# Mobile air-disinfection robot with bio-aerosol monitor

## Who needs it
A rental firm places self-driving air cleaners in clinics, care homes and hotels for days or weeks at a time. The robot goes from room to room, cleans the air while people are present, and shows how much biological dust is in it. Units are knocked, wiped down, pushed into vans and handed to untrained staff.

## Goals
- Clean at least 180 m³/h with people in the room: no ozone, no harmful light outside the machine.
- Sample room air between 1.0 and 1.3 m above the floor.
- Run 4 hours on a charge.
- Travel at 0.5 m/s or more, climb 5° ramps and cross 5 mm door strips.

## Limits
- At most 700 mm long, 520 mm wide and 1,350 mm high.
- At most 75 kg.
- Turns round in a corridor 1.1 m wide without shunting.
- Indoor use, IP20.

## Safety
- Stops before a stair edge, even if its computer has failed.
- On touching anything at travelling speed, stops before it pushes hard.
- Emergency stop in the standard 22 mm size.
- Stays put on a ramp without power, yet one person can roll a dead unit away.

## Hard use
- Spent air-cleaning media changed by one person without tools.
- Battery, fuses and lower covers replaced with the upper body in place.

## Must fit
- The firm's docks: two contacts 56 mm apart, 140 mm above the floor, 29.2 V and 8 A, with an infrared beacon between them.
- The firm's 10 inch operator display, VESA 75.

## Volume and maker
- 100 a year.
- The maker is a small builder of service robots. It has no hard moulding tools, and each unit is put together by hand.

**Design reasoning**

x runs forward and y left from the middle of the drive axle; heights are from the floor. Loads are taken at the 75 kg limit; I estimate 60 kg for the robot itself.

## What ramps, strips and stops ask of the wheels
- Ramp: 75 × (9.81 × sin 5° + 0.5 m/s²) = 102 N. On two wheels of 86.5 mm radius that is 4.4 N m each.
- Holding there: 64 N, or 2.8 N m a wheel.
- Strip: with the centre of mass an estimated 127 mm behind the axle, a drive wheel carries about 240 N. Climbing 5 mm takes 240 × 0.0865 × sin 19.6° = 7.0 N m.

## Cleaning air beside people
**1. A closed air path.** An open UV lamp would empty the room, so the air goes through a duct in the cabinet. At 180 m³/h it spends only about 0.2 s in the lamp chamber (10.5 litres), too short to rely on a 6 W lamp. An H13 filter therefore takes out the germs, and the ozone-free lamp drives a catalyst mesh. A prefilter and a carbon filter lie below. Two black baffles with windows at opposite ends keep the light in. The hatch switch and the door switch each put the lamp out.

**2. Fan.** The H13 filter is rated 110 Pa at 250 m³/h, so 88 Pa at 200. The whole path comes to an estimated 212 Pa clean and 335 Pa loaded. A 175 mm backward-curved fan gives 200 m³/h at 360 Pa. It hangs on four rubber mounts.

**3. A filter that lifts onto its seal.** Sliding a filter along compressed foam would tear it, and clamp screws can be tightened unevenly. Here the filter slides in 2 mm below the seal on the flats of two cams. Their levers lift it 9 − 4 = 5 mm, which is 3 mm into 8 mm of foam. Printed fences on the hatch hold it off if a lever isn't home. Six thumb screws close the hatch.

**4. Monitor on top.** The sampling nozzle is at 1,150 mm and faces rearward. Clean air leaves forward at about 1,000 mm, so the monitor samples little of the robot's own exhaust.

## Turning in a corridor
**5. Two driven wheels, two castors behind.** A steered axle on the same 360 mm wheelbase, at 45° lock, sweeps at least 2 × (360 + 239) = 1,200 mm and fails the corridor. Two wheels driven at different speeds turn the robot about its axle. The farthest tail corner is 468 mm away, so it needs 935 mm. Putting the axle at mid-length would shrink that, but needs castors in front, where bumper and scanner must go.

**6. Hub motors.** Each gives 6 N m rated and 18 N m peak without gears, and holds a 5 N m spring-applied brake that closes without power. The drive allows 30 A peak a channel; the motor takes 18 A.

**7. Sprung drive wheels.** Four rigid wheels would leave one tyre light on an uneven floor. Each hub sits in a milled aluminium arm with its pivot 110 mm behind the axle. A 116 N spring acts 155 mm from the pivot and presses the tyre down with 116 × 155 / 110 = 163 N, which with the wheel's own weight carries its share of 60 kg. Rubber rings stop the arm at ±5°, about 10 mm at the wheel. Two rollers, 10 mm above the floor, catch a forward tip.

## Edges, shins and dead robots
**8. Stopping.** The quick stop is set to 7 N m a wheel: 162 N, or 2.2 m/s² at 75 kg and 2.7 at 60 kg. By the estimated centre of mass the castors lift at about 3 m/s². That is close to 2.7, so the centre of mass must be measured before the 7 N m is fixed.

**9. Stair edges.** Front drop sensors at 420 mm look down 30° from vertical and meet the floor 338 mm ahead of the axle, in the tyres' tracks. From 0.6 m/s the robot needs 18 mm for a 30 ms delay and 83 mm to brake. Each sensor acts on the drive's limit inputs through a transistor, so no computer is needed. The front pair looks out through 2 mm polycarbonate panes, since its ports, 20 × 32 mm, would let a finger in. What the panes take from the beams is to be tested, and so is whether a smeared pane throws back enough light to pass for floor at a stair edge.

**10. Bumper.** Bumper and nose slide back 15 mm on two 8 mm rods in ball bushes. Switches open after 2 mm, which leaves 13 mm. From 0.2 m/s the robot needs 2 + 9.3 = 11.3 mm, which leaves the drive 18 ms to react, to be tested. From 0.5 m/s it needs 60 mm, and no bumper of this length gives that. So it runs fast only over floor that camera, scanner and sonars see free, and at 0.2 m/s within 0.5 m of anything.

**11. Rolling by hand.** A toggle switch behind the rear door puts both brake coils (0.4 A each) on a separate 0.8 Ah pack, which lifts them for about an hour. Its second pole keeps the motors dead. Alone it would leave the brakes open on a ramp when the pusher lets go, so a spring-return button lies in the pack's lead. It sits on the bezel at 1,090 mm, and the brakes are open only while a thumb holds it.

## A body that survives rental
**12. Stacked plates.** A 4 mm steel floor plate and three 4 mm aluminium decks are joined by sawn profiles and round posts. A welded frame would need fixtures and straightening; laser-cut plates bring their hole positions with them.

**13. Covers in small pieces.** Most are 3 mm vacuum-formed ABS, with draft on the walls. ABS grows more than aluminium: 0.5 mm over 367 mm for 20 K. The cabinet panels' cleats therefore have 8.5 mm slots, which sit on 5 mm pins at the bottom and are screwed at the top. A black collar in four pieces comes off first; fuses, control board and the upper screws of skirts and tail cover lie behind it.

**14. Power.** 25.6 V × 30 Ah = 768 Wh, against an estimated 180 W. The pack slides out rearward once the tail cover and its keeper are off. The dock contacts are 22 mm across, to forgive a crooked approach.

## Leads and hoses
- Wheel leads leave through the hollow shafts and loop to the drive, so the arms can swing.
- The two main looms rise through bushed deck holes ahead of the duct. Most of the head's leads unplug at a nine-way strip.
- Three hoses take duct pressures to a sensor that reports a missing or clogged filter.

## Making 100 a year
- Plates, trays and duct: laser-cut, folded where needed. Tapped holes replace most loose nuts in the thick plates.
- Most covers: vacuum-formed, then routed or sawn; the door is laser-cut and bent hot.
- Most brackets and ribs, the filter rails, cams and hinge halves: nylon powder printing, which needs no tools and allows undercuts.
- Arms and clevises: milled. Rollers, pins and spring caps: turned.
- Bought: hub wheels, castors, battery, drive, computer, sensors, fan, filters, lamp, display, stop buttons.

## Putting it together
1. Floor plate, castor bridge, rollers, suspension and wheels.
2. Battery, drive and posts, then the deck with its electronics.
3. Bumper, tail cover and skirts, each built on the bench.
4. Duct with filters and hatch; shoulder deck with fan; board drawer; then both looms.
5. Cabinet panels, monitor, bezel and door.
6. The four collar pieces last.

## Check against the brief
- Air flow: 200 m³/h on paper, to be tested. Loaded filters leave only 25 Pa in hand.
- No ozone or stray light: ozone-free lamp, baffles, two switches; light leakage to be tested.
- Sampling height: met, 1,150 mm, between 1,000 and 1,300.
- Run time: 768 / 180 = 4.3 h, to be tested. A pack that has lost 7% of its capacity misses 4 h. Lasting until it is worn to 80% takes 180 × 4 / 0.8 = 900 Wh, for which room must be found.
- Speed: met in the open, 0.6 m/s. In a corridor 1.1 m wide the walls are within 0.5 m, which allows only 0.2 m/s. That misses 0.5 m/s until the bumper is lengthened.
- 5° ramp: met, 4.4 of 6 N m; the brakes hold 5 against 2.8. At the ramp's foot the rollers touch first and lift the nose by a few millimetres, which the wheel springs take up.
- 5 mm strip: 7.0 of 18 N m, to be tested. A robot near 75 kg would sink on its springs and leave the rollers only about 5 mm above the floor, so the mass matters here.
- Size: met, 622 × 478 × 1,202 mm of 700 × 520 × 1,350, stop buttons included.
- Mass: 60 kg estimated, to be weighed.
- Corridor: met, 935 of 1,100 mm, with the axle within 82 mm of the middle.
- IP20: vent holes are 3.5 mm, grille slots 9 mm, and panes close the drop sensor ports. The castor bridge follows the covers to within 12 mm, where one 380 mm wide would leave about 30. Still **missed** underneath: the ways round the tyres are up to about 18 mm wide, and the bumper's stroke leaves 17 mm ahead of the floor plate, against the 12.5 mm allowed. Guards for both have to be worked out with the longer bumper, and the whole underside, the 12 mm round the castor bridge included, is then to be tested with the finger probe.
- Stair edge: 101 mm needed, 338 available straight ahead; in reverse, at 0.2 m/s, 15 mm needed and 80 available. Both, and turning beside an edge, are to be tested. The wheels can do 1.45 m/s, so the servo drive itself must cap the speed at 0.6 m/s forward and 0.2 m/s in reverse, whatever a failed computer asks for; the touch stop below lowers these caps to 0.5 and 0.1 m/s.
- Touch: **missed at travelling speed**. At 0.2 m/s it is met only for things lower than the monitor, whose front is level with the bumper's, and only if the drive reacts within 18 ms; the 30 ms taken for stair edges would need 2 + 9.3 + 6 = 17.3 mm, and there are 15. The bumper also feels nothing above 218 mm, at the sides or behind. It needs 60 mm of stroke plus 15 mm for a 30 ms delay (622 + 60 = 682 mm long, which leaves 18 mm for foam at the tail), a top speed of 0.5 m/s, rods that clear the front posts, and a monitor set back by 15 mm plus the thickness of its squashed foam; the stop is then to be tested. Switching foam edges, their depth to be worked out, must cover the fronts of cabinet and monitor, the sides and the tail, and leave the dock contacts within reach; at the tail 18 mm can do only in reverse at 0.1 m/s, which takes 2.3 + 3 = 5.3 mm after switching, against 15.3 mm at 0.2 m/s.
- Emergency stop: met, 22.3 mm holes, one button on each side. With one alone, somebody on the other side would have to reach round the robot.
- Parking: met. Rolling away: met on paper, on a ramp too, where it takes 64 N plus drag: when the button is let go the brakes close, and hold 5 N m a wheel against 2.8. The dead motors' drag, and how long the reserve pack keeps its charge in storage, are to be measured.
- Filters without tools: met, with a magnetic door catch, six thumb screws, two levers and pull tabs.
- Battery, fuses and lower covers: met, though the covers' lower screws are reached from underneath.
- Dock: met, 56 mm apart at 140 mm, with the beacon's receiver between; 29.2 V fills eight LiFePO4 cells, and 8 A puts back about a quarter of the pack's 30 Ah in an hour.
- Display: VESA 75 met, size open. The bezel is drawn for a display of 250 × 168 mm, so the firm's own must be measured.
- Vans: open. The brakes hold 2 × 5 / 0.0865 = 116 N, or 75 kg on 9° at most. The firm must say how steep its van ramps are; steeper ones need stronger brakes or a tail lift.
- Knocks and wiping: not shown. Disinfectants can crack stressed ABS and polycarbonate, so covers and panes must be tried with the firm's own, and then knocked.
- Maker: no made part needs a hard mould; the hours of handwork for 100 a year are still to be worked out.

Two more weak spots. The hub clamp's M6 screws may take only 4 N m, or they bend the clamp and squeeze the hollow shaft, so they need threadlocker and a torque wrench. The H13 seal depends on a shelf that bows under it; its squeeze must be measured all round.

## Not yet safe to let loose among people
The changes named above are not in the model that follows. It can't be released without the longer bumper and foam edges and the monitor set back, nor without the speed caps in the servo drive and the guards underneath that IP20 asks for.

design.py (build123d, millimetres) builds the pieces and their assembly, and ends with product, the parts list, where each made piece names the folder of its shop programs. Its other words: bodies: what moves as one, the first standing still; joins: how the copies of a body hold; joints: a tree, each at 0 in the pose drawn; after: joints that move first; holds_by: the pair that keeps a setting, or hand, or load; stops: copies that meet at the end of a range; followers: pushed along until they touch; rolls: how it runs on the floor; springs: their two ends; cables: drawn only; order: each copy with the way it comes from, and how far; show: about six seconds of the product at work; comes_out: pulls right out; along: threaded on before the wire is fixed; slings: cloth or cord fast to two bodies; yearly: how many are made in a year; spec: the ratings, loads, sizes and flows of such a product; drives: what moves each axis. Part 1 of 6:

FILE: design.py
"""Mobile air-disinfection robot with a bio-aerosol monitor. X forward, Y left, Z up, from the floor under the drive axle."""

import math
from functools import cache

from build123d import *


SIDES = (-1, 1)  # right, left
WALL = 3  # formed ABS covers
SEAM = 1.5
DRAFT, BEZEL_DRAFT = 1.5, 1.2  # on walls that look upright
BOND = 0.1  # glue line

# Base covers
BASE_HALF = 225
SKIRT_LOW, SKIRT_TOP = 50, 269.5  # just under the deck's top, over which the board's drawer slides
REAR_SEAM, FRONT_SEAM = -342, 88
TAIL_START, NOSE_START = -355, 80  # where the corners leave the sides
TAIL_BOW, NOSE_BOW, BROW_BOW = 10, 16, 24  # crown of each end
SILL, SILL_TOP, SILL_FADE, SILL_SWEEP = 4, 84, -215, 1100
TAIL_ROWS = [(38, -420, 225), (55, -436, 228), (72, -445, 229), (87, -449, 229), (107, -448, 225), (180, -435, 225), (290, -419, 225)]  # z, tip, half width
BUMPER_TOP, FASCIA_REAR, FASCIA_HALF = 171, 86, 221  # bumper and nose are tucked in behind fenders and skirts, and slide back inside them
BUMPER_ROWS = [(z, tip, FASCIA_HALF) for z, tip in ((30, 165), (70, 170), (110, 173), (155, 173), (185, 168))]
NOSE_TOP = 218
NOSE_ROWS = [(156, 170, FASCIA_HALF), (190, 168, FASCIA_HALF), (202, 164, 219), (210, 155, 213), (218, 142, 205), (232, 120, 191)]
WINDOW_TIP, WINDOW_HALF, WINDOW_END, WINDOW_TOP, WINDOW_DRAFT = 141, 210, 55, 265, 3
SLOT_X, SLOT_Z, SLOT_R, SLOT_DEEP = 56, 204, 26, 14  # the scanner slot's end in the side skirts
BAND_LOW, BAND_REAR, BAND_FRONT, BAND_STEP = 276, 303, 329, (-118, -80)
BAND_TAIL, BAND_NOSE, BAND_R, BAND_LIP, BAND_DRAFT = -421, 152, 7, 8, 2
COLLAR_WALL, COLLAR_LOW, COLLAR_TOP, COLLAR_GAP = 2, 270.5, 348, 0.5  # it is trimmed to lie this gap under the cabinet's panels
COLLAR_REAR, COLLAR_FRONT, COLLAR_HALF, COLLAR_R, COLLAR_DRAFT = -403, 120, 208, 48, 1
COLLAR_UPPER, COLLAR_LOWER = 333, 307  # heights of its screws
COLLAR_SIDE_SCREWS = [(-331, COLLAR_UPPER), (-170, COLLAR_LOWER), (-52, COLLAR_UPPER), (57, COLLAR_UPPER)]  # x, z
COLLAR_END_SCREWS = [(COLLAR_REAR, 70, -1), (COLLAR_FRONT, 70, 1)]  # x, y and the way they face
FENDER_REAR, FENDER_KNEE, FENDER_BROW, FENDER_PROUD, FENDER_LAP = -105, 102, -62, 1.5, 10
ARCH_X, ARCH_Z, ARCH_R = -2, 59, 89
TAIL_LAMP_AT, TAIL_LAMP_TURN, TAIL_LAMP_W, TAIL_LAMP_LOW, TAIL_LAMP_R = (-397, 204), 138, 76, 128, 16  # x, y on the skin; the way it faces
HEADLAMP_AT, HEADLAMP_TURN, HEADLAMP_H, HEADLAMP_R, HEADLAMP_BEVEL = (144, 187, 108), 34, 92, 16, 15
HEADLAMP_OUT, HEADLAMP_IN = 22, 46  # the pocket's reach from the lens, toward the side and toward the nose
HEADLAMP_LENS_W, HEADLAMP_LENS_H, HEADLAMP_LENS_UP, HEADLAMP_SUNK = 30, 66, 5, 6
LENS_T, LENS_RIM, LENS_BAR, LENS_DIMPLE = 6, 6, 3, 0.8  # two sunk fields in its face

# Cabinet and head covers
CORE_HALF, SHIELD_HALF = 212, 220
REAR_X, FRONT_X, HEAD_FRONT = -412, 126, 85
REAR_R, FRONT_R, HEAD_R, SHIELD_EDGE = 50, 55, 38, 6
LEAN_Z, LEAN, LEAN_R = 950, 8, 200  # the head narrows upward
SHOULDER, SHIELD_REAR = 957, -327
SHOULDER_FALL, SHOULDER_R = 45, 1600  # the shoulder falls away to the front for draft
FADE_X, FADE = -247, 10  # where the shoulder runs out, and the ramp's angle
PANEL_SEAM = 172
REAR_LOW, SHIELD_LOW, FRONT_LOW, SHIELD_HEEL = 343, 313, 337, 40
DOOR_LOW, DOOR_TOP, DOOR_EDGE, DOOR_GAP = 386, 857, -360, 6
SLOPE, SLOPE_FOOT, CROWN, CROWN_R, BEZEL, BEZEL_R = 50, 896, 1117, 22, 11, 5
STEP_X, HEAD_TOP = -178, 1084
VENT_X, VENT_TOP, VENT_PITCH, VENTS = -228.5, 857, 66.7, 8
VENT_BASE, VENT_APEX, VENT_HALF, VENT_R = 33, 11, 48, 10  # centres of the corner radii
STOP_X, STOP_Z, STOP_HOLE = -124, 1046, 22.3  # IEC 60947-5-1 hole for a 22 mm button
STOP_PLATE_D, STOP_PLATE_T = 60, 2  # spreads a blow over the panel
GRILLE_W, GRILLE_SLOT, GRILLE_PITCH, GRILLE_COLUMNS, GRILLE_ROWS, GRILLE_Z = 66, 9, (72, 12), 3, 6, 1000  # air outlet
CAMERA_X, CAMERA_Z, CAMERA_PITCH, CAMERA_WINDOW = 77, 1058, 35, (100, 32)  # the middle of its face, which looks down by this angle
SCREEN_UP, SCREEN_WINDOW = 142, (220, 138)  # 10.1 inch, up the slope from its foot
STATUS_X, STATUS_L, STATUS_W, STATUS_T, STATUS_SLOT = -197, 340, 36, 10, (130, 12)

# Monitor
BOX_REAR, BOX_SEAM, BOX_FRONT, BOX_CAP = -177, -107, 173, 6
BOX_W, BOX_H, BOX_R, BOX_T = 280, 118, 20, 2  # width
BOX_SLOT_X, BOX_SLOT_L, BOX_SLOT_W = 35, 230, 6
BOX_Z = HEAD_TOP + BOX_H / 2

# Hub wheels
WHEEL_D, TYRE_W, TRACK = 173, 45, 385  # width and track
CAP_D, CAP_FLAT = 134, 110
AXLE_Z = WHEEL_D / 2


def both(x, y):
    return [(x, side * y) for side in SIDES]


def grid(dx, dy):
    return [(u * dx / 2, v * dy / 2) for u in SIDES for v in SIDES]


def row_x(pitch):
    return [(side * pitch / 2, 0) for side in SIDES]


def row_y(pitch):
    return both(0, pitch / 2)


def about(centres, pattern):
    return [(x + u, y + v) for x, y in centres for u, v in pattern]


def ring(diameter, count=4):
    return [(diameter / 2 * math.cos(a), diameter / 2 * math.sin(a)) for a in (math.tau * (k + 0.5) / count for k in range(count))]


CLEAR = {3: 3.4, 4: 4.5, 5: 5.5, 6: 6.6, 8: 9}  # ISO 273 clearance holes
CLINCH_HOLE = {3: 4.2, 4: 5.4}
PLATE, SHEET = 4, 1.5

# Levels of the frame (undersides)
FLOOR_Z, BRIDGE_Z, DECK_Z, CABINET_Z, SHOULDER_Z, HEAD_DECK_T = 50, 100, 266, 346, 916, 3
FLOOR_TOP, BRIDGE_TOP, DECK_TOP, CABINET_TOP, SHOULDER_TOP = (z + PLATE for z in (FLOOR_Z, BRIDGE_Z, DECK_Z, CABINET_Z, SHOULDER_Z))
HEAD_DECK_Z = HEAD_TOP - HEAD_DECK_T

# Chassis
FLOOR_OUTLINE = [(-256, 218), (-92, 218), (-92, 158)]  # left half, behind the wheels
FLOOR_WING, FLOOR_TIP, FLOOR_KNEE, FLOOR_HALF = 90, 148, 64, 216  # ahead of the wheels its edge backs the pressed bumper
BRIDGE_FOOT, BRIDGE_WEB, BRIDGE_REAR, BRIDGE_W, BRIDGE_R = -221, -254, -433, 430, 80  # it closes the underside to within 12 mm of the covers
BRIDGE_HOLES = both(-234, 50) + both(-234, 150)
PROFILE_W, PROFILE_L, PROFILE_SLOT, PROFILE_LIP, PROFILE_TAP = 20, 40, 6.2, 1.6, 16  # series 20, slot 6
BASE_POSTS, REAR_POSTS = both(45, 102) + both(-206, 168), both(-388, 125)
BASE_POST_HOLES, REAR_POST_HOLES = about(BASE_POSTS, row_y(PROFILE_W)), about(REAR_POSTS, row_y(PROFILE_W))
CABINET_POSTS, CABINET_POST_D = both(64, 130) + both(-358, 96), 20
CASTORS, CASTOR_D, CASTOR_W, CASTOR_TRAIL, CASTOR_PLATE = both(-330, 125), 75, 25, 30, (77, 67, 2.5)
CASTOR_PATTERN = grid(61.5, 51.5)
CASTOR_HOLES = about(CASTORS, CASTOR_PATTERN)
ROLLERS, ROLLER_Z, ROLLER_D, ROLLER_W, ROLLER_PIN, ROLLER_T = both(136, 70), 28, 36, 34, 8, 2
ROLLER_EYE, ROLLER_TAIL, ROLLER_RAMP, ROLLER_PATTERN = 8, 48, 20, [(-40, 0), (-15, 0)]
ROLLER_HOLES = about(ROLLERS, ROLLER_PATTERN)

# Suspension: as drawn each spring's 116 N carry its share of the weight, and the wheel has 10 mm to go either way
PIVOT_X, PIVOT_Z, PIVOT_D, BUSH_D, SWING = -110, 82, 10, 12, 5
ARM_Y, ARM_W, ARM_H, ARM_NOSE, ARM_RELIEF = 145, 30, 24, 62, 6.4
ARM_TOP = PIVOT_Z + ARM_H / 2
SHAFT_D, SHAFT_FLATS, SHAFT_SEAT, SHAFT_END, SHAFT_BORE = 16, 14, 14.1, 126, 9
CLAMP_L, CLAMP_T, CLAMP_PITCH = 44, 10, 30
CLEVIS_L, CLEVIS_GAP, CLEVIS_EAR, CLEVIS_BASE = 32, 32.4, 12, 8
CLEVIS_W = CLEVIS_GAP + 2 * CLEVIS_EAR
CLEVIS_PATTERN = grid(18, CLEVIS_GAP + CLEVIS_EAR)
CLEVIS_HOLES = about(both(PIVOT_X, ARM_Y), CLEVIS_PATTERN)
SPRING_X, SPRING_D, SPRING_WIRE, SPRING_COILS, SPRING_FITTED, SPRING_FREE, SPRING_SUNK = 45, 28, 3, 10, 70, 92, 2
SPRING_Z = ARM_TOP - SPRING_SUNK
SPRING_TOP = SPRING_Z + SPRING_FITTED
RODS, ROD_D, STOP_RING_D, STOP_RING_T, BUMP_Z = both(SPRING_X, ARM_Y), 10, 19, 8, 106

# Base electrics; the battery slides out over the castor bridge when the tail cover is off
BATTERY_X, BATTERY, BATTERY_PLAY = -185, (210, 180, 140), 0.5
TRAY_T, TRAY_W, TRAY_LIP, TRAY_REAR, TRAY_LEG, TRAY_FOOT = 2, 120, 16, -358, -70, -48
HOOP_X, HOOP_HALF, HOOP_W, HOOP_GAP, PAD_T = -204, 124, 30, 3.5, 5
BATTERY_Z = BRIDGE_TOP + TRAY_T
BATTERY_TOP = BATTERY_Z + BATTERY[2]
TRAY_HOLES, KEEPER_HOLES, HOOP_HOLES = both(-57, 40), both(-346, 45), both(HOOP_X, HOOP_HALF + 12)  # the keeper's screws stand behind the battery's handle
SERVO_AT, SERVO_PATTERN = (8, 0), grid(70, 141)
CONTACTOR_AT, FUSE_AT, EAR_PITCH = (92, -25), (-375, 0), 52  # the fuses lie behind the rear collar
REGULATOR_AT, REGULATOR_PATTERN = (-280, 122), row_y(88)
FRONT_CLIFF, REAR_CLIFF, CLIFF_LEAN, CLIFF_WINDOW, SMALL_PATTERN = both(107, 118), both(-380, 167), 30, 14, row_y(32)  # behind the front panel; behind the castors
CLIFF_Z, CLIFF_YAW, CLIFF_PORT, CLIFF_SCREW, CLIFF_PEG, CLIFF_PANE = 420, 18, (20, 32), 30, 15, 2  # the front pair looks over the nose and outward, into the tyres' tracks
SPEAKER_AT, SPEAKER_PATTERN = (-162, 165), grid(42, 42)
SCANNER_AT, SCANNER_PATTERN = (92, 0), grid(61, 61)
COMPUTER_AT, COMPUTER_PATTERN = (-125, 92), grid(132, 120)
BOARD_AT, BOARD_SIZE, BOARD_PATTERN, BOARD_T, STANDOFF = (-111, -106), (100, 180), grid(90, 170) + row_x(90), 1.6, 8
DRAWER_W, DRAWER_T, DRAWER_END, DRAWER_EAR, DRAWER_PLAY = 102, 2, -2, 12, 0.3  # the board's drawer comes out to the right, fuses first
DRAWER_PINS = about([(BOARD_AT[0], DRAWER_END - 8)], row_x(50))
REAR_PLUGS = ("right tail lamp", "left tail lamp", "fan", "hatch switch", "ballast", "computer", "screen", "monitor", "safety relay")
FRONT_PLUGS = ("right headlamp", "left headlamp", "status lamp", "right sonar", "left sonar", "right drop sensor", "left drop sensor", "air sensor", "usb", "reserve pack")
END_PLUGS = ("right rear sonar", "left rear sonar", "right rear drop sensor", "left rear drop sensor", "dock receiver", "door switch", "pressure sensor", "drive limits")
BOARD_PLUGS = {"supply": (0, -72), **{name: (x, 15 * (4 - k)) for x, names in ((-34, REAR_PLUGS), (34, FRONT_PLUGS)) for k, name in enumerate(names)},
               **{name: (9 * (k - 3.5), 78) for k, name in enumerate(END_PLUGS)}}
RELAY_AT, RELAY_PATTERN = (-275, -120), row_y(104)
IMU_AT = (-30, 0)
RELEASE_AT, RELEASE_D, RELEASE_CASE, RELEASE_BUSH, RELEASE_PIVOT, RELEASE_THROW = (-354, -66), 12, (29, 19, 20), 12, 8, 26  # the brake release, in the cabinet floor behind the door
RESERVE_AT, RESERVE, RESERVE_PATTERN, RESERVE_WAY = (-347, 22), (44, 96, 30), row_y(108), (-333, -47)
DECK_WAYS, CABINET_WAYS, BIG_WAY = both(15, 56) + [(-275, 0), (-325, 0)], both(50, 45), 40
SHOULDER_WAYS, SMALL_WAY, SADDLE_LEVELS = both(12, 154), 30, (470, 810)
STRIP_AT, STRIP, STRIP_PATTERN, STRIP_PITCH, STRIP_INLET = (-280, 0), (30, 150, 26), row_y(162), 16, 16  # where the head's leads unplug
STRIP_PLUGS = ("second stop channel", "first stop channel", "power button", "status lamp", "monitor", "monitor usb", "screen", "screen usb", "screen video")
STRIP_SOCKETS = {name: STRIP_PITCH * (k - 4) for k, name in enumerate(STRIP_PLUGS)}
CHARGE_X, CHARGE_Z, CHARGE_W, CHARGE_H, CHARGE_PITCH, CONTACT_D, CONTACT_SEAT, CONTACT_BACK, THIN_NUT = -443, 140, 96, 36, 56, 22, -439, -428, 2.5
SONAR_X, SONAR_Y, SONAR_Z, SONAR_D, SONAR_L = 163, 110, 130, 20, 25
REAR_SONAR_X, REAR_SONAR_Z, RECEIVER_D, RECEIVER_L = -427, 215, 12, 13

# Bumper and nose slide back as one on two rods in ball bushes; about 22 N trip the switches, 2 mm into the stroke
BUMPER_STROKE, BUMPER_ROD_Z, BUMPER_ROD_D, BUMPER_ROD_L, BUMPER_CLIP, BALL_BUSH = 15, 165, 8, 86, (6, 0.7), (15, 45)  # LM8LUU; DIN 6799 groove and thickness
NOSE_RIB_W, NOSE_RIB_TOP, NOSE_RIB_WAIST, NOSE_RIB_HOLES, WINDOW_ARM = 20, 182, 92, [(x, SONAR_Y) for x in (68, 114)], (10, 40)
HANGER_W, HANGER_FACE, HANGER_LOW, HANGER_TOP = 28, SONAR_X - SONAR_L, 66, 202
NOSE_RIB_FRONT = HANGER_FACE - BUMPER_STROKE
BALL_BUSH_X = NOSE_RIB_FRONT - BALL_BUSH[1]
BUMPER_REST = BALL_BUSH_X - 3  # the face on which the rod's clip stops
BUMPER_ROD_X = BUMPER_REST - 4
BUMP_SPRING_X, BUMP_SPRING_Z, BUMP_SPRING_D, BUMP_SPRING_WIRE, BUMP_SPRING_COILS, BUMP_SPRING_FITTED, BUMP_SPRING_FREE = 111, 80, 12, 0.9, 8, 38, 48
BUMP_SWITCH_X, BUMP_SWITCH_Z, BUMP_SWITCH, BUMP_SWITCH_PATTERN = 108, 96, (16, 28, 10), row_y(20)
PLUNGER_D, PLUNGER_OUT, PLUNGER_TRAVEL, RAMP, RAMP_LIFT, RAMP_PLAY = 4, 5, 4, 30, 2.5, 0.15  # a ramp presses the plunger in and then dwells

# Cover fixings
COVER_PLAY, LEAD_IN, PIN_SEAT = 1, 2, 4.3  # below, a screw's tip pins tail cover and skirts sideways
LUG_Z, LUG_TOP, LUG_W, LUG_T = 281, 288, 12, 4  # above, they hang by lugs that are screwed to the collar's brackets from outside
TAIL_RIB_AT, TAIL_RIB_W = (-400, COLLAR_END_SCREWS[0][1]), 14
SKIRT_LUGS, DRAWER_LUGS, SILL_CLEATS = (COLLAR_SIDE_SCREWS[0][0], 20), [x for x, _ in COLLAR_SIDE_SCREWS[1:3]], both(-200, 206)
COLLAR_SCREWS = [(x, side * COLLAR_HALF, z, 0, side) for side in SIDES for x, z in COLLAR_SIDE_SCREWS]  # x, y, z and the way the face looks
COLLAR_SCREWS += [(x, side * y, COLLAR_UPPER, way, 0) for x, y, way in COLLAR_END_SCREWS for side in SIDES]
BRACKET_SCREW, BRACKET_PEG, BRACKET_FOOT = 22, 11, 1.5  # in from the collar's face
BRACKET_SITES = [(x, y, u, v) for x, y, _, u, v in COLLAR_SCREWS] + [(SKIRT_LUGS[1], side * COLLAR_HALF, 0, side) for side in SIDES]
BRACKET_HOLES, BRACKET_PEGS = ([(x - by * u, y - by * v) for x, y, u, v in BRACKET_SITES] for by in (BRACKET_SCREW, BRACKET_PEG))
LUG_Y, LUG_X = COLLAR_HALF - BRACKET_FOOT, COLLAR_REAR + BRACKET_FOOT
SKIRT_CLEATS = [at for x in SKIRT_LUGS for at in both(x, LUG_Y)]
CLEAT_REACH, CLEAT_W, CLEAT_T, CLEAT_H, CLEAT_SLOT, PIN_D, PIN_L = 50, 22, 2, 18, 8.5, 5, 10
CORE_CLEAT, SHIELD_CLEAT, FRONT_CLEAT = (face - WALL - BOND - CLEAT_REACH for face in (CORE_HALF, SHIELD_HALF, FRONT_X))
LOW_CLEATS = both(-342, CORE_CLEAT) + both(25, SHIELD_CLEAT) + both(FRONT_CLEAT, 153)
HIGH_CLEATS = both(-335, CORE_CLEAT) + both(-72, SHIELD_CLEAT) + both(FRONT_CLEAT, 153)
SILL_HOLES, HEADER_HOLES = both(-382, 60), both(-368, 60)
RIB_Y, RIB_W, RIB_FOOT, RIB_HEAD = 155, 12, -366, 1099
MESH_T, MESH_HOLE, MESH_PITCH, MESH_COLUMNS, MESH_ROWS, MESH_RIM, MESH_CUT = 0.8, 3.5, 6, 15, 98, 8, 10
MESH_TAPE_W, MESH_TAPE_T = 6, 0.5  # acrylic foam tape, on which the panel can grow along the steel
MESH_Z = VENT_TOP - (VENTS - 1) * VENT_PITCH / 2
LAMP_BOARD, LAMP_PITCH, TAIL_BOARD_Z, TAIL_BOARD_DEEP = (120, 16), 108, 197, 16
LAMP_PLUG_IN = 10  # from a screw
HEAD_BOARD, HEAD_PITCH, HEAD_BOARD_DEEP, STATUS_BOARD_Z = (84, 24), 72, 15, 1105

# Air unit
DUCT_REAR, DUCT_FRONT, DUCT_HALF, FRAME_T, SHELF_T, HATCH_T = -318, -10, 160, 3, 3, 2
# The seals are soft closed-cell EPDM foam, 20 to 40 kPa at a quarter of squeeze; the flat ones are squeezed by about a third
THIN_SEAL, SEAL_GAP, THICK_SEAL, HATCH_GAP, CORNER_SEAL, SEAL_OVER = 3, 2, 6, 4, 8, 1
FRAME_FACE, DUCT_TOP = DUCT_REAR - FRAME_T, SHOULDER_Z - SEAL_GAP
DUCT_X, DUCT_INSIDE = (DUCT_REAR + DUCT_FRONT - SHEET) / 2, DUCT_HALF - SHEET
UPRIGHT_Y = DUCT_HALF + PROFILE_W / 2
UPRIGHTS = both(DUCT_REAR + PROFILE_L / 2, UPRIGHT_Y) + both(DUCT_FRONT - PROFILE_L / 2, UPRIGHT_Y)
UPRIGHT_HOLES = about(UPRIGHTS, row_x(PROFILE_W))
DUCT_SCREWS = [(x, z) for x in (DUCT_REAR + 30, DUCT_FRONT - 30) for z in (400, 880)]
INLET_Z, INLET = 396, (200, 64)
SHELF_LEVELS, BAFFLE_LEVELS, SHELF_FLANGE, SHELF_SCREW_DOWN, SHELF_SCREW_PITCH = (452, 650), (770, 840), 18, 11, 170
FILTER, SHELF_WINDOW, BAFFLE_WINDOW, BAFFLE_OFF = 300, 270, (90, 280), 90
PREFILTER_T, CARBON_T, FINE_T, CATALYST_T, FILTER_PLAY, FILTER_TAB = 10, 25, 60, 10, 1, (50, 18)
SEALING_Z, SEALING_T, SEALING_LIP = 611, SHELF_T, 24
FINE_SEAL_T, FINE_SEAL_WINDOW, FINE_SQUEEZE = 8, 280, 3
CARBON_Z, FINE_Z = SHELF_LEVELS[0] + PREFILTER_T, SEALING_Z - FINE_SEAL_T + FINE_SQUEEZE - FINE_T
GUIDE_Y, GUIDE_L, GUIDE_BAR, GUIDE_FLARE, RAIL_SCREW_LEVELS = FILTER / 2 + FILTER_PLAY, 284, 15, (12, 2.5), (470, 560)
# The H13 filter slides in on the flats of two cams, 2 mm under its seal; their levers then lift it by 5 mm, onto the cams' round backs
CAM_Y, CAM_R, CAM_FLAT, CAM_TURN, CAM_PLAY, CAM_JOURNAL, CAM_END_WALL = 143, 9, 4, 80, 0.25, 5, 5
CAM_LEVER, CAM_LEVER_OFF = (45, 9, 11), 1.5  # the lever is set off the axis, away from its fence
CAM_DOG_R, CAM_DOG_L, CAM_DOG_FROM, CAM_DOG_ARC = 13, 6, 245, 40
CAM_Z, RAIL_REAR, RAIL_FRONT = FINE_Z - CAM_R, DUCT_X - GUIDE_L / 2, DUCT_X + GUIDE_L / 2
HATCH_Z, HATCH_WINDOW, HATCH, HATCH_SEAL_H, HATCH_FLANGE, SPACER_D = 588, (306, 284), (320, 360), 304, 18, 8  # inside its flanges
HATCH_X, TONGUE, FOOT_EDGE = FRAME_FACE - HATCH_GAP, FRAME_T - 0.5, DUCT_HALF + 4
HATCH_PATTERN, HATCH_PINS, HATCH_PIN_L = grid(270, 314), [(y, 157) for y in (-100, 100)], 16
DIVIDER_Z, DIVIDER_PITCH = SEALING_Z + 15, 140  # two more screws draw the hatch onto the sealing shelf, which parts dirty from clean air
DIVIDER_SCREWS = about([(0, DIVIDER_Z - HATCH_Z)], row_x(DIVIDER_PITCH))
HATCH_SCREWS = HATCH_PATTERN + DIVIDER_SCREWS
FENCE_R, FENCE_ARC, FENCE_FROM, FENCE_H = (20, 36), 70, 206, 16  # on the hatch; it fills the sweep of a cam's lever that isn't home
INTERLOCK_AT, INTERLOCK, INTERLOCK_PATTERN, INTERLOCK_PLUNGER = (-40, 432), (24, 40, 22), [(u, -22) for u in (-7, 7)], 7  # y, z of the hatch switch's plunger
INTERLOCK_WAY, INTERLOCK_WAY_D = (DUCT_REAR + INTERLOCK[2] / 2, INTERLOCK_AT[0]), 10
FRAME_SCREWS = [(side * UPRIGHT_Y, z) for side in SIDES for z in (378, 520, 700, 896)]
UV_OFF, UV_L, UV_D, UV_DROP, UV_PLAY = -40, 212, 16, 22, 0.5  # T5 tube, G5 caps: 212.1 at most over the caps to IEC 60081
UV_HOLES = about(both(UV_OFF, UV_L / 2 + UV_PLAY + 13), row_x(16))
BALLAST_AT, BALLAST_PITCH, LAMP_WAYS, LAMP_WAY_D = (-60, 699), 130, [(-8, 727), (8, 745)], 5  # y, z on the duct's front
AIR_SENSOR_AT, AIR_SENSOR_PITCH = (DUCT_X, 690), 62  # x, z on its right side
PRESSURE_AT, PRESSURE_PITCH, PRESSURE_TAILS = (60, 700), 62, (-14, 0, 14)  # y, z on its front
TAPS = [(100, 638), (112, 515), (100, 880)]  # over the H13 filter, under it, and over the baffles
FAN_AT, FAN_D, FAN_HOLE, FAN_PCD, INLET_PCD, CARRIER, CARRIER_T, MOUNT = (-110, 0), 175, 136, 58, 156, 130, 2, 20
MOUNT_PATTERN = grid(100, 100)
HOOD_REAR, HOOD_FRONT, HOOD_HALF, HOOD_Z, HOOD_FOOT, HOOD_WINDOW = -215, 78, 115, 1044, 18, (216, 72)
CARRIER_Z = HOOD_Z - MOUNT - CARRIER_T
HOOD_HOLES, HOOD_WAY, HOOD_WAY_D = both(-185, 126) + both(45, 126), (-14, 0), 10
HEAD_CLEAT = HEAD_FRONT - WALL - BOND - CLEAT_REACH
HOOD_CLEATS = both(HEAD_CLEAT, 80)  # on the hood's top; they hold the front panel against the outlet seal
CAMERA_HOLES, WEDGE_HOLES, CAMERA_RELIEF = both(0, 22.5), both(50, 10), (18, 96)

# Door
HINGE_X, HINGE_Y, HINGE_LEVELS, HINGE_R, HINGE_PIN, HINGE_MID, HINGE_LUG, DOOR_SWING = -345, 203, (430, 813), 5, 4, 26, 10, 110
NECK_R, NECK_T, LEAF_H, DOOR_RIB_W, DOOR_RIB_T = 20, 8, 44, 26, 6
DOOR_RIB_LEVELS = (HINGE_LEVELS[0] - LEAF_H / 2 - BOND - DOOR_RIB_T, HINGE_LEVELS[1] + LEAF_H / 2 + BOND)
CATCH_Z, CATCH_X, CATCH_Y, REED_Z, FOOT_T, FOOT_PITCH = 599, -366, -190, 645, 8, 24
STRAP_Z, STRAP_W, STRAP_T, STRAP_PAD, STRAP_L = 810, 20, 1.2, 12, 375  # check strap, from eye to eye
PULL_AT, PULL_WINDOW, PULL_HOOK, PULL_DEEP = (-127, 700), (30, 100), 17, 23  # y, z of the finger recess in its rear face
FOOT_SCREWS = about([(UPRIGHT_Y, z) for z in HINGE_LEVELS] + [(-UPRIGHT_Y, CATCH_Z)], row_y(FOOT_PITCH))

# Head
HEAD_POSTS, HEAD_POST_D = both(-163, 170) + both(45, 160), 16
SCREEN, SCREEN_BACK, SCREEN_BRACKET_T, VESA = (250, 168), WALL + 20, 2, grid(75, 75)  # VESA MIS-D 75
SCREEN_RIB_PATTERN = grid(2 * RIB_Y, 70)
POWER_BUTTON_AT, HOLD_BUTTON_AT, POWER_BUTTON_D = (0, 252), (-60, 252), 16  # the reserve pack lifts the brakes only while the hold button is pressed

# Inside the monitor
BOX_FLOOR_Z, BOX_FLOOR_W, BOX_OPEN, BOX_WAY, BOX_WAY_D = HEAD_TOP + BOX_T, 236, 170, (-66, -58), 20
BOX_FLOOR_TOP = BOX_FLOOR_Z + PLATE
BOX_HOLES, REAR_CAP_HOLES, FRONT_CAP_HOLES = both(-70, 103) + both(20, 103), both(-95, 30), both(152, 50)
CELL_AT, CELL_PATTERN, NOZZLE_Z, NOZZLE_D, HOSE_D = (10, 0), grid(90, 68), 1150, 10, 6
PUMP_AT, CAPSULE_AT, UNIT_PATTERN = (108, 70), (-20, 72), row_x(76)
SAMPLER_AT, SAMPLER_PATTERN = (60, -70), row_x(152)


# ---------------------------------------------------------------- shapes that the covers are cut from
def tan(degrees):
    return math.tan(math.radians(degrees))


def sin(degrees):
    return math.sin(math.radians(degrees))


def cos(degrees):
    return math.cos(math.radians(degrees))


def block(x, y, z):
    """A box between the limits (low, high) on each axis."""
    return Solid.make_box(x[1] - x[0], y[1] - y[0], z[1] - z[0], Plane((x[0], y[0], z[0])))


def end_arcs(z, tip, start, half, bow):
    """Corner, bow and corner of one end of the base, from side to side."""
    way, depth = math.copysign(1, tip - start), abs(tip - start)
    r = depth - bow
    knee = math.degrees(math.asin((half - r) / ((depth**2 + (half - r) ** 2 - r**2) / (2 * bow) - r)))
    corner = lambda side, angle: (start + way * r * cos(angle), side * (half - r + r * sin(angle)), z)
    spans = [[corner(-1, a) for a in (90, 45, knee)], [corner(-1, knee), (tip, 0, z), corner(1, knee)], [corner(1, a) for a in (knee, 45, 90)]]
    return [Edge.make_three_point_arc(*points) for points in spans]


def end_plan(z, tip, start, half, bow, back):
    """One end of the base in plan, closed at x = back."""
    flared = half + abs(back - start) * tan(DRAFT)
    corners = [(start, half, z), (back, flared, z), (back, -flared, z), (start, -half, z)]
    return Face(Wire(end_arcs(z, tip, start, half, bow) + [Edge.make_line(a, b) for a, b in zip(corners, corners[1:])]))


def ring_plan(z, inset):
    """The band's outline, drawn in by inset."""
    half = BASE_HALF - inset
    ends = end_arcs(z, BAND_TAIL + inset, TAIL_START, half, TAIL_BOW) + end_arcs(z, BAND_NOSE - inset, NOSE_START, half, BROW_BOW)
    return Face(Wire(ends + [Edge.make_line((TAIL_START, s * half, z), (NOSE_START, s * half, z)) for s in SIDES]))


def faired(rows, column, z):
    """That column of the rows at height z, on a curve that passes through them and never overshoots."""
    rates = [(b[column] - a[column]) / (b[0] - a[0]) for a, b in zip(rows, rows[1:])]
    slopes = [rates[0], *(2 * p * q / (p + q) if p * q > 0 else 0 for p, q in zip(rates, rates[1:])), rates[-1]]
    k = sum(row[0] <= z for row in rows[1:-1])
    h = rows[k + 1][0] - rows[k][0]
    t = (z - rows[k][0]) / h
    return (1 + 2 * t) * (1 - t) ** 2 * rows[k][column] + t * (1 - t) ** 2 * h * slopes[k] + t * t * (3 - 2 * t) * rows[k + 1][column] + t * t * (t - 1) * h * slopes[k + 1]


def end_body(rows, start, bow, back, step, inset):
    """An end of the base lofted through its rows, inset under the skin."""
    under = lambda column, z: min(abs(faired(rows, column, z + inset * sin(a))) - inset * cos(a) for a in range(-80, 81, 2))
    heights = range(rows[0][0] + 6, rows[-1][0] - 3, step)
    with BuildPart() as body:
        loft([end_plan(z, math.copysign(under(1, z), rows[0][1]), start, under(2, z), bow, back) for z in heights])
    return body.part


@cache
def tail_body(inset):
    return end_body(TAIL_ROWS, TAIL_START, TAIL_BOW, REAR_SEAM + 15, 8, inset)


@cache
def bumper_body(inset):
    return end_body(BUMPER_ROWS, NOSE_START, NOSE_BOW, FRONT_SEAM - 20, 11, inset)


@cache
def nose_body(inset):
    return end_body(NOSE_ROWS, NOSE_START, NOSE_BOW, FRONT_SEAM - 20, 4, inset)


@cache
def window_body(inset):
    with BuildPart() as body:
        insets = {z: inset + (z - NOSE_TOP) * tan(WINDOW_DRAFT) for z in (NOSE_TOP - 15, WINDOW_TOP + 15)}
        loft([end_plan(z, WINDOW_TIP - by, NOSE_START, WINDOW_HALF - by, NOSE_BOW, WINDOW_END - 12) for z, by in insets.items()], ruled=True)
    return body.part


@cache
def skirt_body(inset):
    """The right side of the base, with its sill and the end of the scanner slot."""
    face, back, low = BASE_HALF - inset, BASE_HALF - 26, SKIRT_LOW - 14
    with BuildPart() as body:
        with BuildSketch(Plane.YZ.offset(SILL_FADE)) as sill:
            knee = SILL_TOP + 4 - inset * tan(10)
            Polygon((-back, low), (-back, knee + (face + SILL - back) / tan(20)), (-face - SILL, knee), (-face - SILL, low), align=None)
            fillet(sill.vertices().group_by(Axis.X)[0].sort_by(Axis.Y)[-1], 24 - inset)
        extrude(amount=REAR_SEAM - 14 - SILL_FADE)
        revolve(body.faces().sort_by(Axis.X)[-1], Axis((SILL_FADE, SILL_SWEEP - BASE_HALF, 0), (0, 0, 1)), 6)
        add(block((REAR_SEAM - 14, FRONT_SEAM + 14), (-face, 8 - back), (low, SKIRT_TOP + 14)))
        mouths = []
        for deep in (-2, SLOT_DEEP + 5):  # the slot's 45 degree lip
            grow = inset * math.sqrt(2) - deep
            with BuildSketch(Plane.XZ.offset(BASE_HALF - deep), mode=Mode.PRIVATE) as mouth:
                with Locations((SLOT_X + 80, SLOT_Z + 80)):
                    RectangleRounded(160 + 2 * grow, 160 + 2 * grow, SLOT_R + grow)
            mouths.append(mouth.sketch)
        loft(mouths, ruled=True, mode=Mode.SUBTRACT)
    return body.part


def stepped(rear, front, drop):
    """Side view of what lies under a line that steps up toward the nose."""
    with BuildSketch(Plane.XZ) as view:
        Polygon((-500, 200), (250, 200), (250, front), (BAND_STEP[1], front), (BAND_STEP[0], rear), (-500, rear), align=None)
        fillet(view.vertices().filter_by_position(Axis.X, *BAND_STEP), 14)
        if drop:
            offset(amount=-drop, kind=Kind.INTERSECTION)
    return view.sketch


@cache
def band_body(inset, radius=BAND_R):
    with BuildPart() as body:
        loft([ring_plan(z, inset + (z - COLLAR_LOW) * tan(BAND_DRAFT)) for z in (COLLAR_LOW - 12, BAND_FRONT + 10)], ruled=True)
        extrude(stepped(BAND_REAR, BAND_FRONT, inset), 300, both=True, mode=Mode.INTERSECT)
        tops = body.faces().filter_by(lambda f: f.normal_at().Z > 0.5)
        fillet([e for f in tops for e in f.edges() if abs(e.center().Y) > 1 or e.geom_type != GeomType.LINE], radius - inset)
    return body.part


def collar_plan(z, inset):
    inset += (z - BAND_REAR) * tan(COLLAR_DRAFT)
    with BuildSketch(Plane.XY.offset(z)) as plan:
        with Locations(((COLLAR_REAR + COLLAR_FRONT) / 2, 0)):
            RectangleRounded(COLLAR_FRONT - COLLAR_REAR - 2 * inset, 2 * (COLLAR_HALF - inset), COLLAR_R - inset)
    return plan.sketch


@cache
def collar_body(inset):
    with BuildPart() as body:
        add(band_body(WALL + BOND + inset, BAND_R + 3).moved(Pos(0, 0, -0.5)))  # the ledge lies clear under the bands' lips
        loft([collar_plan(z, inset) for z in (BAND_LOW, COLLAR_TOP + 10)], ruled=True)
    return body.part


def head_half(z):
    return CORE_HALF - max(z - LEAN_Z, 0) * tan(LEAN)


@cache
def core_body(inset, low=SHIELD_LOW - 14, draft=0):
    """Cabinet and head, without the raised shield."""
    top, knee = CROWN + 8, LEAN_Z - inset * tan(LEAN / 2)
    half = CORE_HALF - inset
    foot, brow = half + (knee - low) * tan(draft), half - (top - knee) * tan(LEAN)
    with BuildPart() as body:
        with BuildSketch(Plane.YZ.offset(REAR_X - 5)) as section:
            Polygon((-foot, low), (foot, low), (half, knee), (brow, top), (-brow, top), (-half, knee), align=None)
            fillet(section.vertices().group_by(Axis.Y)[1], LEAN_R - inset)
        extrude(amount=HEAD_FRONT - REAR_X + 5 - inset)
        split(bisect_by=Plane((REAR_X + inset, 0, SLOPE_FOOT), z_dir=(cos(draft), 0, -sin(draft))))
        for end, radius in ((0, REAR_R), (-1, HEAD_R)):
            fillet([e for e in body.faces().sort_by(Axis.X)[end].edges() if abs(e.center().Y) > 1], radius - inset)
    return body.part


@cache
def shield_body(inset):
    """The raised shield round the cabinet's sides and front. A ramp, parallel to the bezel, sinks its upper rear corner."""
    half, low = SHIELD_HALF - inset, SHIELD_LOW - 14
    across = Plane((FADE_X, 0, SHOULDER), x_dir=(sin(SLOPE), 0, -cos(SLOPE)), z_dir=(cos(SLOPE), 0, sin(SLOPE)))
    knee = (SHIELD_HALF - CORE_HALF) / tan(FADE) + inset * tan(FADE / 2)
    with BuildPart() as body:
        with BuildSketch(Plane.XZ):
            with BuildLine():
                rear, front, top, r = SHIELD_REAR + inset, FRONT_X - inset, SHOULDER - inset, SHOULDER_R - inset
                brow = (front, top - r + math.sqrt(r**2 - (front - SHOULDER_FALL) ** 2))
                Polyline(brow, (front, low), (rear, low), (rear, top), (SHOULDER_FALL, top))
                TangentArc((SHOULDER_FALL, top), brow, tangent=(1, 0))
            make_face()
        extrude(amount=half, both=True)
        fillet(body.edges().filter_by(Axis.Z).group_by(Axis.X)[-1], FRONT_R - inset)
        with BuildSketch(across) as ramp:
            tip = half - 150 * tan(FADE)
            Polygon((knee - 150, -tip), (knee, -half), (knee + 10, -half), (knee + 10, -half - 20), (knee - 150, -half - 20), align=None)
            fillet(ramp.vertices().sort_by_distance((knee, -half, 0))[0], 50 - inset)
            mirror(about=Plane.XZ)
        extrude(amount=400, both=True, mode=Mode.SUBTRACT)
        tops = [e for f in body.faces() if f.normal_at().Z > 0.9 for e in f.edges() if abs(e.center().X - SHOULDER_FALL) > 0.01]
        fillet(tops + [e for e in body.faces().sort_by(Axis.X)[0].edges() if abs(e.center().Y) > 1], SHIELD_EDGE - inset)
    return body.part


@cache
def cabinet_body(inset):
    with BuildPart() as body:
        add(core_body(inset))
        add(shield_body(inset))
    return body.part


def under_crown(drop):
    """Side view of what lies under the head's slope and crown."""
    knee = REAR_X + (CROWN - SLOPE_FOOT) / tan(SLOPE)
    with BuildSketch(Plane.XZ) as view:
        Polygon((REAR_X - 60, 250), (200, 250), (200, CROWN), (knee, CROWN), (REAR_X - 60, SLOPE_FOOT - 60 * tan(SLOPE)), align=None)
        fillet(view.vertices().sort_by_distance((knee, CROWN, 0))[0], CROWN_R)
        if drop:
            offset(amount=-drop, kind=Kind.INTERSECTION)
    return view.sketch


@cache
def bezel_body(inset):
    with BuildPart() as body:
        add(core_body(inset, SLOPE_FOOT - 45, BEZEL_DRAFT))
        extrude(under_crown(inset), 300, both=True, mode=Mode.INTERSECT)
        add(block((-500, STEP_X + 14), (-300, 300), (0, 1200)), mode=Mode.INTERSECT)
        tops = body.faces().filter_by(lambda f: f.normal_at().Z > 0.5)
        fillet([e for f in tops for e in f.edges() if abs(e.center().Y) > 1 or e.center().X < REAR_X + 5], BEZEL_R - inset)
    return body.part


SLOPE_PLANE = Plane((REAR_X, 0, SLOPE_FOOT), x_dir=(0, -1, 0), z_dir=(-sin(SLOPE), 0, cos(SLOPE)))  # y runs up the bezel


def facing(x, y, z, turn):
    """An upright plane at that point, whose normal is turned so far from straight ahead."""
    return Plane((x, y, z), x_dir=(-sin(turn), cos(turn), 0), z_dir=(cos(turn), sin(turn), 0))


def tail_lamp_plane(side):
    return facing(TAIL_LAMP_AT[0], side * TAIL_LAMP_AT[1], TAIL_LAMP_LOW, side * TAIL_LAMP_TURN)


def headlamp_plane(side):
    return facing(HEADLAMP_AT[0], side * HEADLAMP_AT[1], HEADLAMP_AT[2], side * HEADLAMP_TURN)


def tail_lamp_outline(side, grow):
    with BuildSketch(tail_lamp_plane(side)) as outline:
        with Locations((0, 100)):
            RectangleRounded(TAIL_LAMP_W + 2 * grow, 200 + 2 * grow, TAIL_LAMP_R + grow)
    return outline.sketch


def headlamp_outline(side, grow):
    with BuildSketch(headlamp_plane(side)) as outline:
        with Locations((side * (HEADLAMP_OUT - HEADLAMP_IN) / 2, 0)):
            RectangleRounded(HEADLAMP_OUT + HEADLAMP_IN + 2 * grow, HEADLAMP_H + 2 * grow, HEADLAMP_R + grow)
    return outline.sketch


def fender_outline(grow):
    with BuildSketch(Plane.XZ) as outline:
        Polygon((FENDER_REAR, 0), (150, 0), (150, BUMPER_TOP), (FENDER_BROW, BUMPER_TOP), (FENDER_REAR, FENDER_KNEE), align=None)
        fillet(outline.vertices().sort_by_distance((FENDER_REAR, FENDER_KNEE, 0))[0], 70)
        fillet(outline.vertices().sort_by_distance((FENDER_BROW, BUMPER_TOP, 0))[0], 32)
        if grow:
            offset(amount=grow, kind=Kind.INTERSECTION)
    return outline.sketch


def vent_outlines():
    """Eight rounded triangles that point rearward and forward in turn."""
    with BuildSketch(Plane.XZ) as vents:
        for k in range(VENTS):
            way, z = (-1) ** k, VENT_TOP - k * VENT_PITCH
            with BuildSketch(mode=Mode.PRIVATE) as vent:
                Polygon((VENT_X + way * VENT_BASE, z - way * VENT_HALF), (VENT_X + way * VENT_BASE, z + way * VENT_HALF), (VENT_X - way * VENT_APEX, z), align=None)
                offset(amount=VENT_R)
            add(vent.sketch)
    return vents.sketch


def side_panel_outline():
    with BuildSketch(Plane.XZ) as outline:
        rear, heel, notch = REAR_X - 10, SHIELD_REAR - 3, DOOR_EDGE + DOOR_GAP
        Polygon((rear, REAR_LOW), (heel, REAR_LOW), (heel + 14, SHIELD_LOW), (BAND_STEP[0], SHIELD_LOW), (BAND_STEP[1] - 3, FRONT_LOW), (FRONT_X + 10, FRONT_LOW),
                (FRONT_X + 10, HEAD_TOP), (STEP_X, HEAD_TOP), (STEP_X, CROWN), (rear, CROWN),
                (rear, DOOR_TOP + SEAM), (notch, DOOR_TOP + SEAM), (notch, DOOR_LOW - SEAM), (rear, DOOR_LOW - SEAM), align=None)
        for corner, radius in (((heel, REAR_LOW), 5), ((heel + 14, SHIELD_LOW), SHIELD_HEEL), ((BAND_STEP[0], SHIELD_LOW), 14), ((BAND_STEP[1] - 3, FRONT_LOW), 14),
                               ((STEP_X, HEAD_TOP), 4.5), ((notch, DOOR_TOP + SEAM), 4.5), ((notch, DOOR_LOW - SEAM), 4.5)):
            fillet(outline.vertices().sort_by_distance((*corner, 0))[0], radius)
        add(Plane.XZ.to_local_coords(under_crown(BEZEL + 0.5)), mode=Mode.INTERSECT)
    return outline.sketch


def grille_outlines():
    with BuildSketch(Plane.YZ.offset(HEAD_FRONT)) as slots:
        with Locations((0, GRILLE_Z)):
            with GridLocations(*GRILLE_PITCH, GRILLE_COLUMNS, GRILLE_ROWS):
                SlotOverall(GRILLE_W, GRILLE_SLOT)
        with Locations((0, CAMERA_Z)):
            RectangleRounded(*CAMERA_WINDOW, 6)
    return slots.sketch


def port_centres():
    """y, z at which the front drop sensors' beams leave the front panel."""
    x, y = FRONT_CLIFF[1]
    reach = (FRONT_X - WALL / 2 - x) / cos(CLIFF_YAW)
    return [(side * (y + reach * sin(CLIFF_YAW)), CLIFF_Z - reach / tan(CLIFF_LEAN)) for side in SIDES]


def cliff_ports():
    with BuildSketch(Plane.YZ.offset(FRONT_X)) as ports:
        with Locations(*port_centres()):
            RectangleRounded(*CLIFF_PORT, 6)
    return ports.sketch


def stop_plane(side):
    return Plane((STOP_X, side * head_half(STOP_Z), STOP_Z), x_dir=(1, 0, 0), z_dir=(0, side * cos(LEAN), sin(LEAN)))


def mirrored(part):
    with BuildPart() as left:
        add(part.mirror(Plane.XZ))
    return left.part


# ---------------------------------------------------------------- base covers
def shell_of(body, x, y, z, wall=WALL):
    """The wall of a body, trimmed to the limits on each axis."""
    with BuildPart() as shell:
        add(body(0))
        add(block(x, y, z), mode=Mode.INTERSECT)
        add(body(wall), mode=Mode.SUBTRACT)
    return shell.part


ACROSS, BEHIND, AHEAD, BETWEEN = (-300, 300), (-500, REAR_SEAM - SEAM / 2), (FRONT_SEAM + SEAM / 2, 250), (REAR_SEAM + SEAM / 2, FRONT_SEAM - SEAM / 2)


@cache
def make_skirt_right():
    with BuildPart() as skirt:
        add(shell_of(skirt_body, BETWEEN, (-300, SLOT_DEEP - BASE_HALF), (SKIRT_LOW, SKIRT_TOP)))
        extrude(fender_outline(0.5), 300, mode=Mode.SUBTRACT)
    return skirt.part


def make_skirt_left():
    return mirrored(make_skirt_right())


def make_tail_cover():
    with BuildPart() as cover:
        add(shell_of(tail_body, BEHIND, ACROSS, (SKIRT_LOW, SKIRT_TOP)))
        for side in SIDES:
            extrude(tail_lamp_outline(side, 0), 45, both=True, mode=Mode.SUBTRACT)
        extrude(charge_outline(0), 30, both=True, mode=Mode.SUBTRACT)
        extrude(rear_sonar_outlines(), 15, both=True, mode=Mode.SUBTRACT)
    return cover.part


def make_bumper():
    with BuildPart() as bumper:
        add(shell_of(bumper_body, (FASCIA_REAR, 250), ACROSS, (SKIRT_LOW, BUMPER_TOP)))
        for side in SIDES:
            extrude(headlamp_outline(side, 0), 25, both=True, mode=Mode.SUBTRACT)
        extrude(front_sonar_outlines(), 25, both=True, mode=Mode.SUBTRACT)
    return bumper.part


def make_nose():
    return shell_of(nose_body, (FASCIA_REAR, 250), ACROSS, (BUMPER_TOP + 0.5, NOSE_TOP))

def make_scanner_window():
    return shell_of(window_body, (WINDOW_END, 250), ACROSS, (NOSE_TOP + COVER_PLAY, WINDOW_TOP))


@cache
def make_band_right():
    return shell_of(band_body, BETWEEN, (-300, BAND_LIP + 1 - BASE_HALF), (BAND_LOW, BAND_FRONT + 1))


def make_band_left():
    return mirrored(make_band_right())


def band_end(x, top):
    with BuildPart() as band:
        add(shell_of(band_body, x, ACROSS, (BAND_LOW, top + 1)))
        extrude(collar_plan(top - 2 * WALL, -1), 4 * WALL, mode=Mode.SUBTRACT)
    return band.part


def make_band_rear():
    return band_end(BEHIND, BAND_REAR)


def make_band_front():
    return band_end(AHEAD, BAND_FRONT)


def collar_seat(x, y, z, u, v):
    """The collar's outer face at one of its screws."""
    back = (z - BAND_REAR) * tan(COLLAR_DRAFT)
    return Plane((x - back * u, y - back * v, z), z_dir=(u * cos(COLLAR_DRAFT), v * cos(COLLAR_DRAFT), sin(COLLAR_DRAFT)))


COLLAR_SEATS = [collar_seat(*screw) for screw in COLLAR_SCREWS]


def collar_relief():
    """Side view of what is cut off a side collar, along the side panel's lower edge."""
    with BuildSketch(Plane.XZ) as relief:
        add(Plane.XZ.to_local_coords(side_panel_outline()))
        split(bisect_by=Plane.XZ.offset(-COLLAR_TOP - 20), keep=Keep.TOP)
        offset(amount=COLLAR_GAP, kind=Kind.INTERSECTION)
    return relief.sketch


def collar_piece(x, y, top):
    """The collar is parted at the band's seams and ends under the cabinet's panels, so that each piece pulls straight off by itself."""
    with BuildPart() as collar:
        add(shell_of(collar_body, x, y, (COLLAR_LOW, top), COLLAR_WALL))
        with Locations(*COLLAR_SEATS):
            Cylinder(CLEAR[3] / 2, 3 * COLLAR_WALL, mode=Mode.SUBTRACT)
    return collar.part


@cache
def make_collar_right():
    with BuildPart() as collar:
        add(collar_piece(BETWEEN, (-300, 0), COLLAR_TOP))
        extrude(collar_relief(), 300, both=True, mode=Mode.SUBTRACT)
    return collar.part


def make_collar_left():
    return mirrored(make_collar_right())


def make_collar_rear():
    return collar_piece(BEHIND, ACROSS, REAR_LOW - COLLAR_GAP)


def make_collar_front():
    return collar_piece(AHEAD, ACROSS, FRONT_LOW - COLLAR_GAP)


@cache
def make_fender_right():
    face = BASE_HALF + FENDER_PROUD
    with BuildPart() as fender:
        extrude(fender_outline(0).moved(Pos(0, WALL + BOND - BASE_HALF, 0)), WALL + BOND + FENDER_PROUD)
        chamfer(fender.faces().sort_by(Axis.Y)[0].edges(), FENDER_PROUD - 0.1)
        extrude(fender_outline(FENDER_LAP).moved(Pos(0, WALL + BOND - BASE_HALF, 0)), -2)  # lap behind the skirt
        add(block((FASCIA_REAR - BUMPER_STROKE - 2, 200), (WALL + BOND - BASE_HALF, 0), (0, 250)), mode=Mode.SUBTRACT)  # room for the bumper's stroke
        with Locations(Plane.XZ.offset(face)):
            with Locations((ARCH_X, ARCH_Z)):
                Cylinder(ARCH_R, 30, mode=Mode.SUBTRACT)
                Cone(ARCH_R - 1, ARCH_R + 5, 6, mode=Mode.SUBTRACT)
        add(block((-200, FRONT_SEAM - SEAM / 2), ACROSS, (SKIRT_LOW, 250)), mode=Mode.INTERSECT)
        add(block((0, 200), ACROSS, (0, AXLE_Z)), mode=Mode.SUBTRACT)
    return fender.part


def make_fender_left():
    return mirrored(make_fender_right())


# ---------------------------------------------------------------- cabinet covers
@cache
def side_panel():
    with BuildPart() as panel:
        add(shell_of(cabinet_body, (-500, 250), (-300, -PANEL_SEAM - SEAM / 2), (SHIELD_LOW - 5, CROWN)))
        extrude(side_panel_outline(), 300, mode=Mode.INTERSECT)
        extrude(vent_outlines(), 300, mode=Mode.SUBTRACT)
    return panel.part


@cache
def make_side_panel_right():
    with BuildPart() as panel:
        add(side_panel())
        with Locations(stop_plane(-1)):
            Cylinder(STOP_HOLE / 2, 20, mode=Mode.SUBTRACT)
    return panel.part


def make_side_panel_left():
    return mirrored(make_side_panel_right())


INSIDE_SEAMS = (SEAM / 2 - PANEL_SEAM, PANEL_SEAM - SEAM / 2)


def make_front_panel():
    with BuildPart() as panel:
        add(shell_of(cabinet_body, (0, 250), INSIDE_SEAMS, (FRONT_LOW, HEAD_TOP - 0.4)))
        extrude(grille_outlines(), 10, both=True, mode=Mode.SUBTRACT)
        extrude(cliff_ports(), 10, both=True, mode=Mode.SUBTRACT)
    return panel.part


@cache
def make_drop_window():
    """Bonded behind the front panel, over a drop sensor's port."""
    (wide, tall), lap = CLIFF_PORT, 5
    return plate(oblong((-wide / 2 - lap, wide / 2 + lap), tall + 2 * lap, 6), CLIFF_PANE, {})


def pull_plane():
    return Plane((REAR_X, *PULL_AT), x_dir=(0, -1, 0), z_dir=(-1, 0, 0))


def make_door():
    with BuildPart() as door:
        add(shell_of(core_body, (-500, DOOR_EDGE), ACROSS, (DOOR_LOW, DOOR_TOP)))
        with BuildSketch(pull_plane()):
            RectangleRounded(*PULL_WINDOW, 8)
        extrude(amount=-WALL, mode=Mode.SUBTRACT)
    return door.part


def bezel_outlines():
    with BuildSketch(SLOPE_PLANE) as holes:
        with Locations((0, SCREEN_UP)):
            RectangleRounded(*SCREEN_WINDOW, 6)
        with Locations(POWER_BUTTON_AT, HOLD_BUTTON_AT):
            Circle(POWER_BUTTON_D / 2 + 0.1)
    return holes.sketch


def status_outline():
    with BuildSketch(Plane.XY.offset(CROWN)) as slot:
        with Locations((STATUS_X, 0)):
            SlotOverall(*STATUS_SLOT, rotation=90)
    return slot.sketch


def make_bezel():
    with BuildPart() as bezel:
        add(shell_of(bezel_body, (-500, STEP_X), ACROSS, (SLOPE_FOOT - 30, CROWN + 1)))
        extrude(under_crown(BEZEL), 300, both=True, mode=Mode.SUBTRACT)
        extrude(bezel_outlines(), 6, both=True, mode=Mode.SUBTRACT)
        extrude(status_outline(), 6, both=True, mode=Mode.SUBTRACT)
    return bezel.part


def make_status_lens():
    with BuildPart() as lens:
        with BuildSketch():
            RectangleRounded(STATUS_W, STATUS_L, 4)
        extrude(amount=STATUS_T)
    return lens.part


def charge_outline(grow):
    with BuildSketch(Plane.YZ.offset(CHARGE_X)) as outline:
        with Locations((0, CHARGE_Z)):
            RectangleRounded(CHARGE_W + 2 * grow, CHARGE_H + 2 * grow, 8 + grow)
    return outline.sketch


def sonar_outlines(x, y, z):
    with BuildSketch(Plane.YZ.offset(x)) as outlines:
        with Locations(*[(side * y, z) for side in SIDES]):
            Circle(SONAR_D / 2 + 0.3)
    return outlines.sketch


def front_sonar_outlines():
    return sonar_outlines(SONAR_X, SONAR_Y, SONAR_Z)


def rear_sonar_outlines():
    return sonar_outlines(REAR_SONAR_X, TAIL_RIB_AT[1], REAR_SONAR_Z)


# ---------------------------------------------------------------- lamps, contacts and what carries the covers
ON_FLOOR = (Align.CENTER, Align.CENTER, Align.MIN)
HANGING = (Align.CENTER, Align.CENTER, Align.MAX)
INSERT_D, INSERT_DEEP, PILOT = 5, 9, 2.3  # M4 heat-set insert; 2.9 mm tapping screw


def seat(point, normal):
    """A place whose z points along normal."""
    return Location(Plane(point, z_dir=normal))


def tail_board_plane(side):
    plane = tail_lamp_plane(side)
    return Plane(plane.from_local_coords((0, TAIL_BOARD_Z - TAIL_LAMP_LOW, -TAIL_BOARD_DEEP)), x_dir=(0, 0, 1), z_dir=plane.z_dir)


def head_board_plane(side):
    plane = headlamp_plane(side)
    return Plane(plane.from_local_coords((0, HEADLAMP_LENS_UP, -HEAD_BOARD_DEEP)), x_dir=(0, 0, 1), z_dir=plane.z_dir)


@cache
def make_tail_lens_right():
    with BuildPart(mode=Mode.PRIVATE) as lap:  # bonded behind the cover
        extrude(tail_lamp_outline(-1, 7), 30, both=True)
        add(block(BEHIND, ACROSS, (0, DECK_Z - 1)), mode=Mode.INTERSECT)
        add(tail_body(WALL + BOND), mode=Mode.INTERSECT)
    with BuildPart() as lens:
        extrude(tail_lamp_outline(-1, -0.4), 32, both=True)
        add(block(BEHIND, ACROSS, (0, DECK_Z - 0.5)), mode=Mode.INTERSECT)
        add(tail_body(0), mode=Mode.INTERSECT)
        add(lap.part)
        add(tail_body(WALL + 2.5), mode=Mode.SUBTRACT)
        with BuildPart(mode=Mode.PRIVATE) as posts:
            with Locations(tail_board_plane(-1)):
                with Locations(*row_x(LAMP_PITCH)):
                    Cylinder(3.5, 30, align=ON_FLOOR)
                    Cylinder(PILOT / 2, 10, align=ON_FLOOR, mode=Mode.SUBTRACT)
            add(tail_body(WALL + BOND + 1), mode=Mode.INTERSECT)
        add(posts.part)
    return lens.part


def make_tail_lens_left():
    return mirrored(make_tail_lens_right())
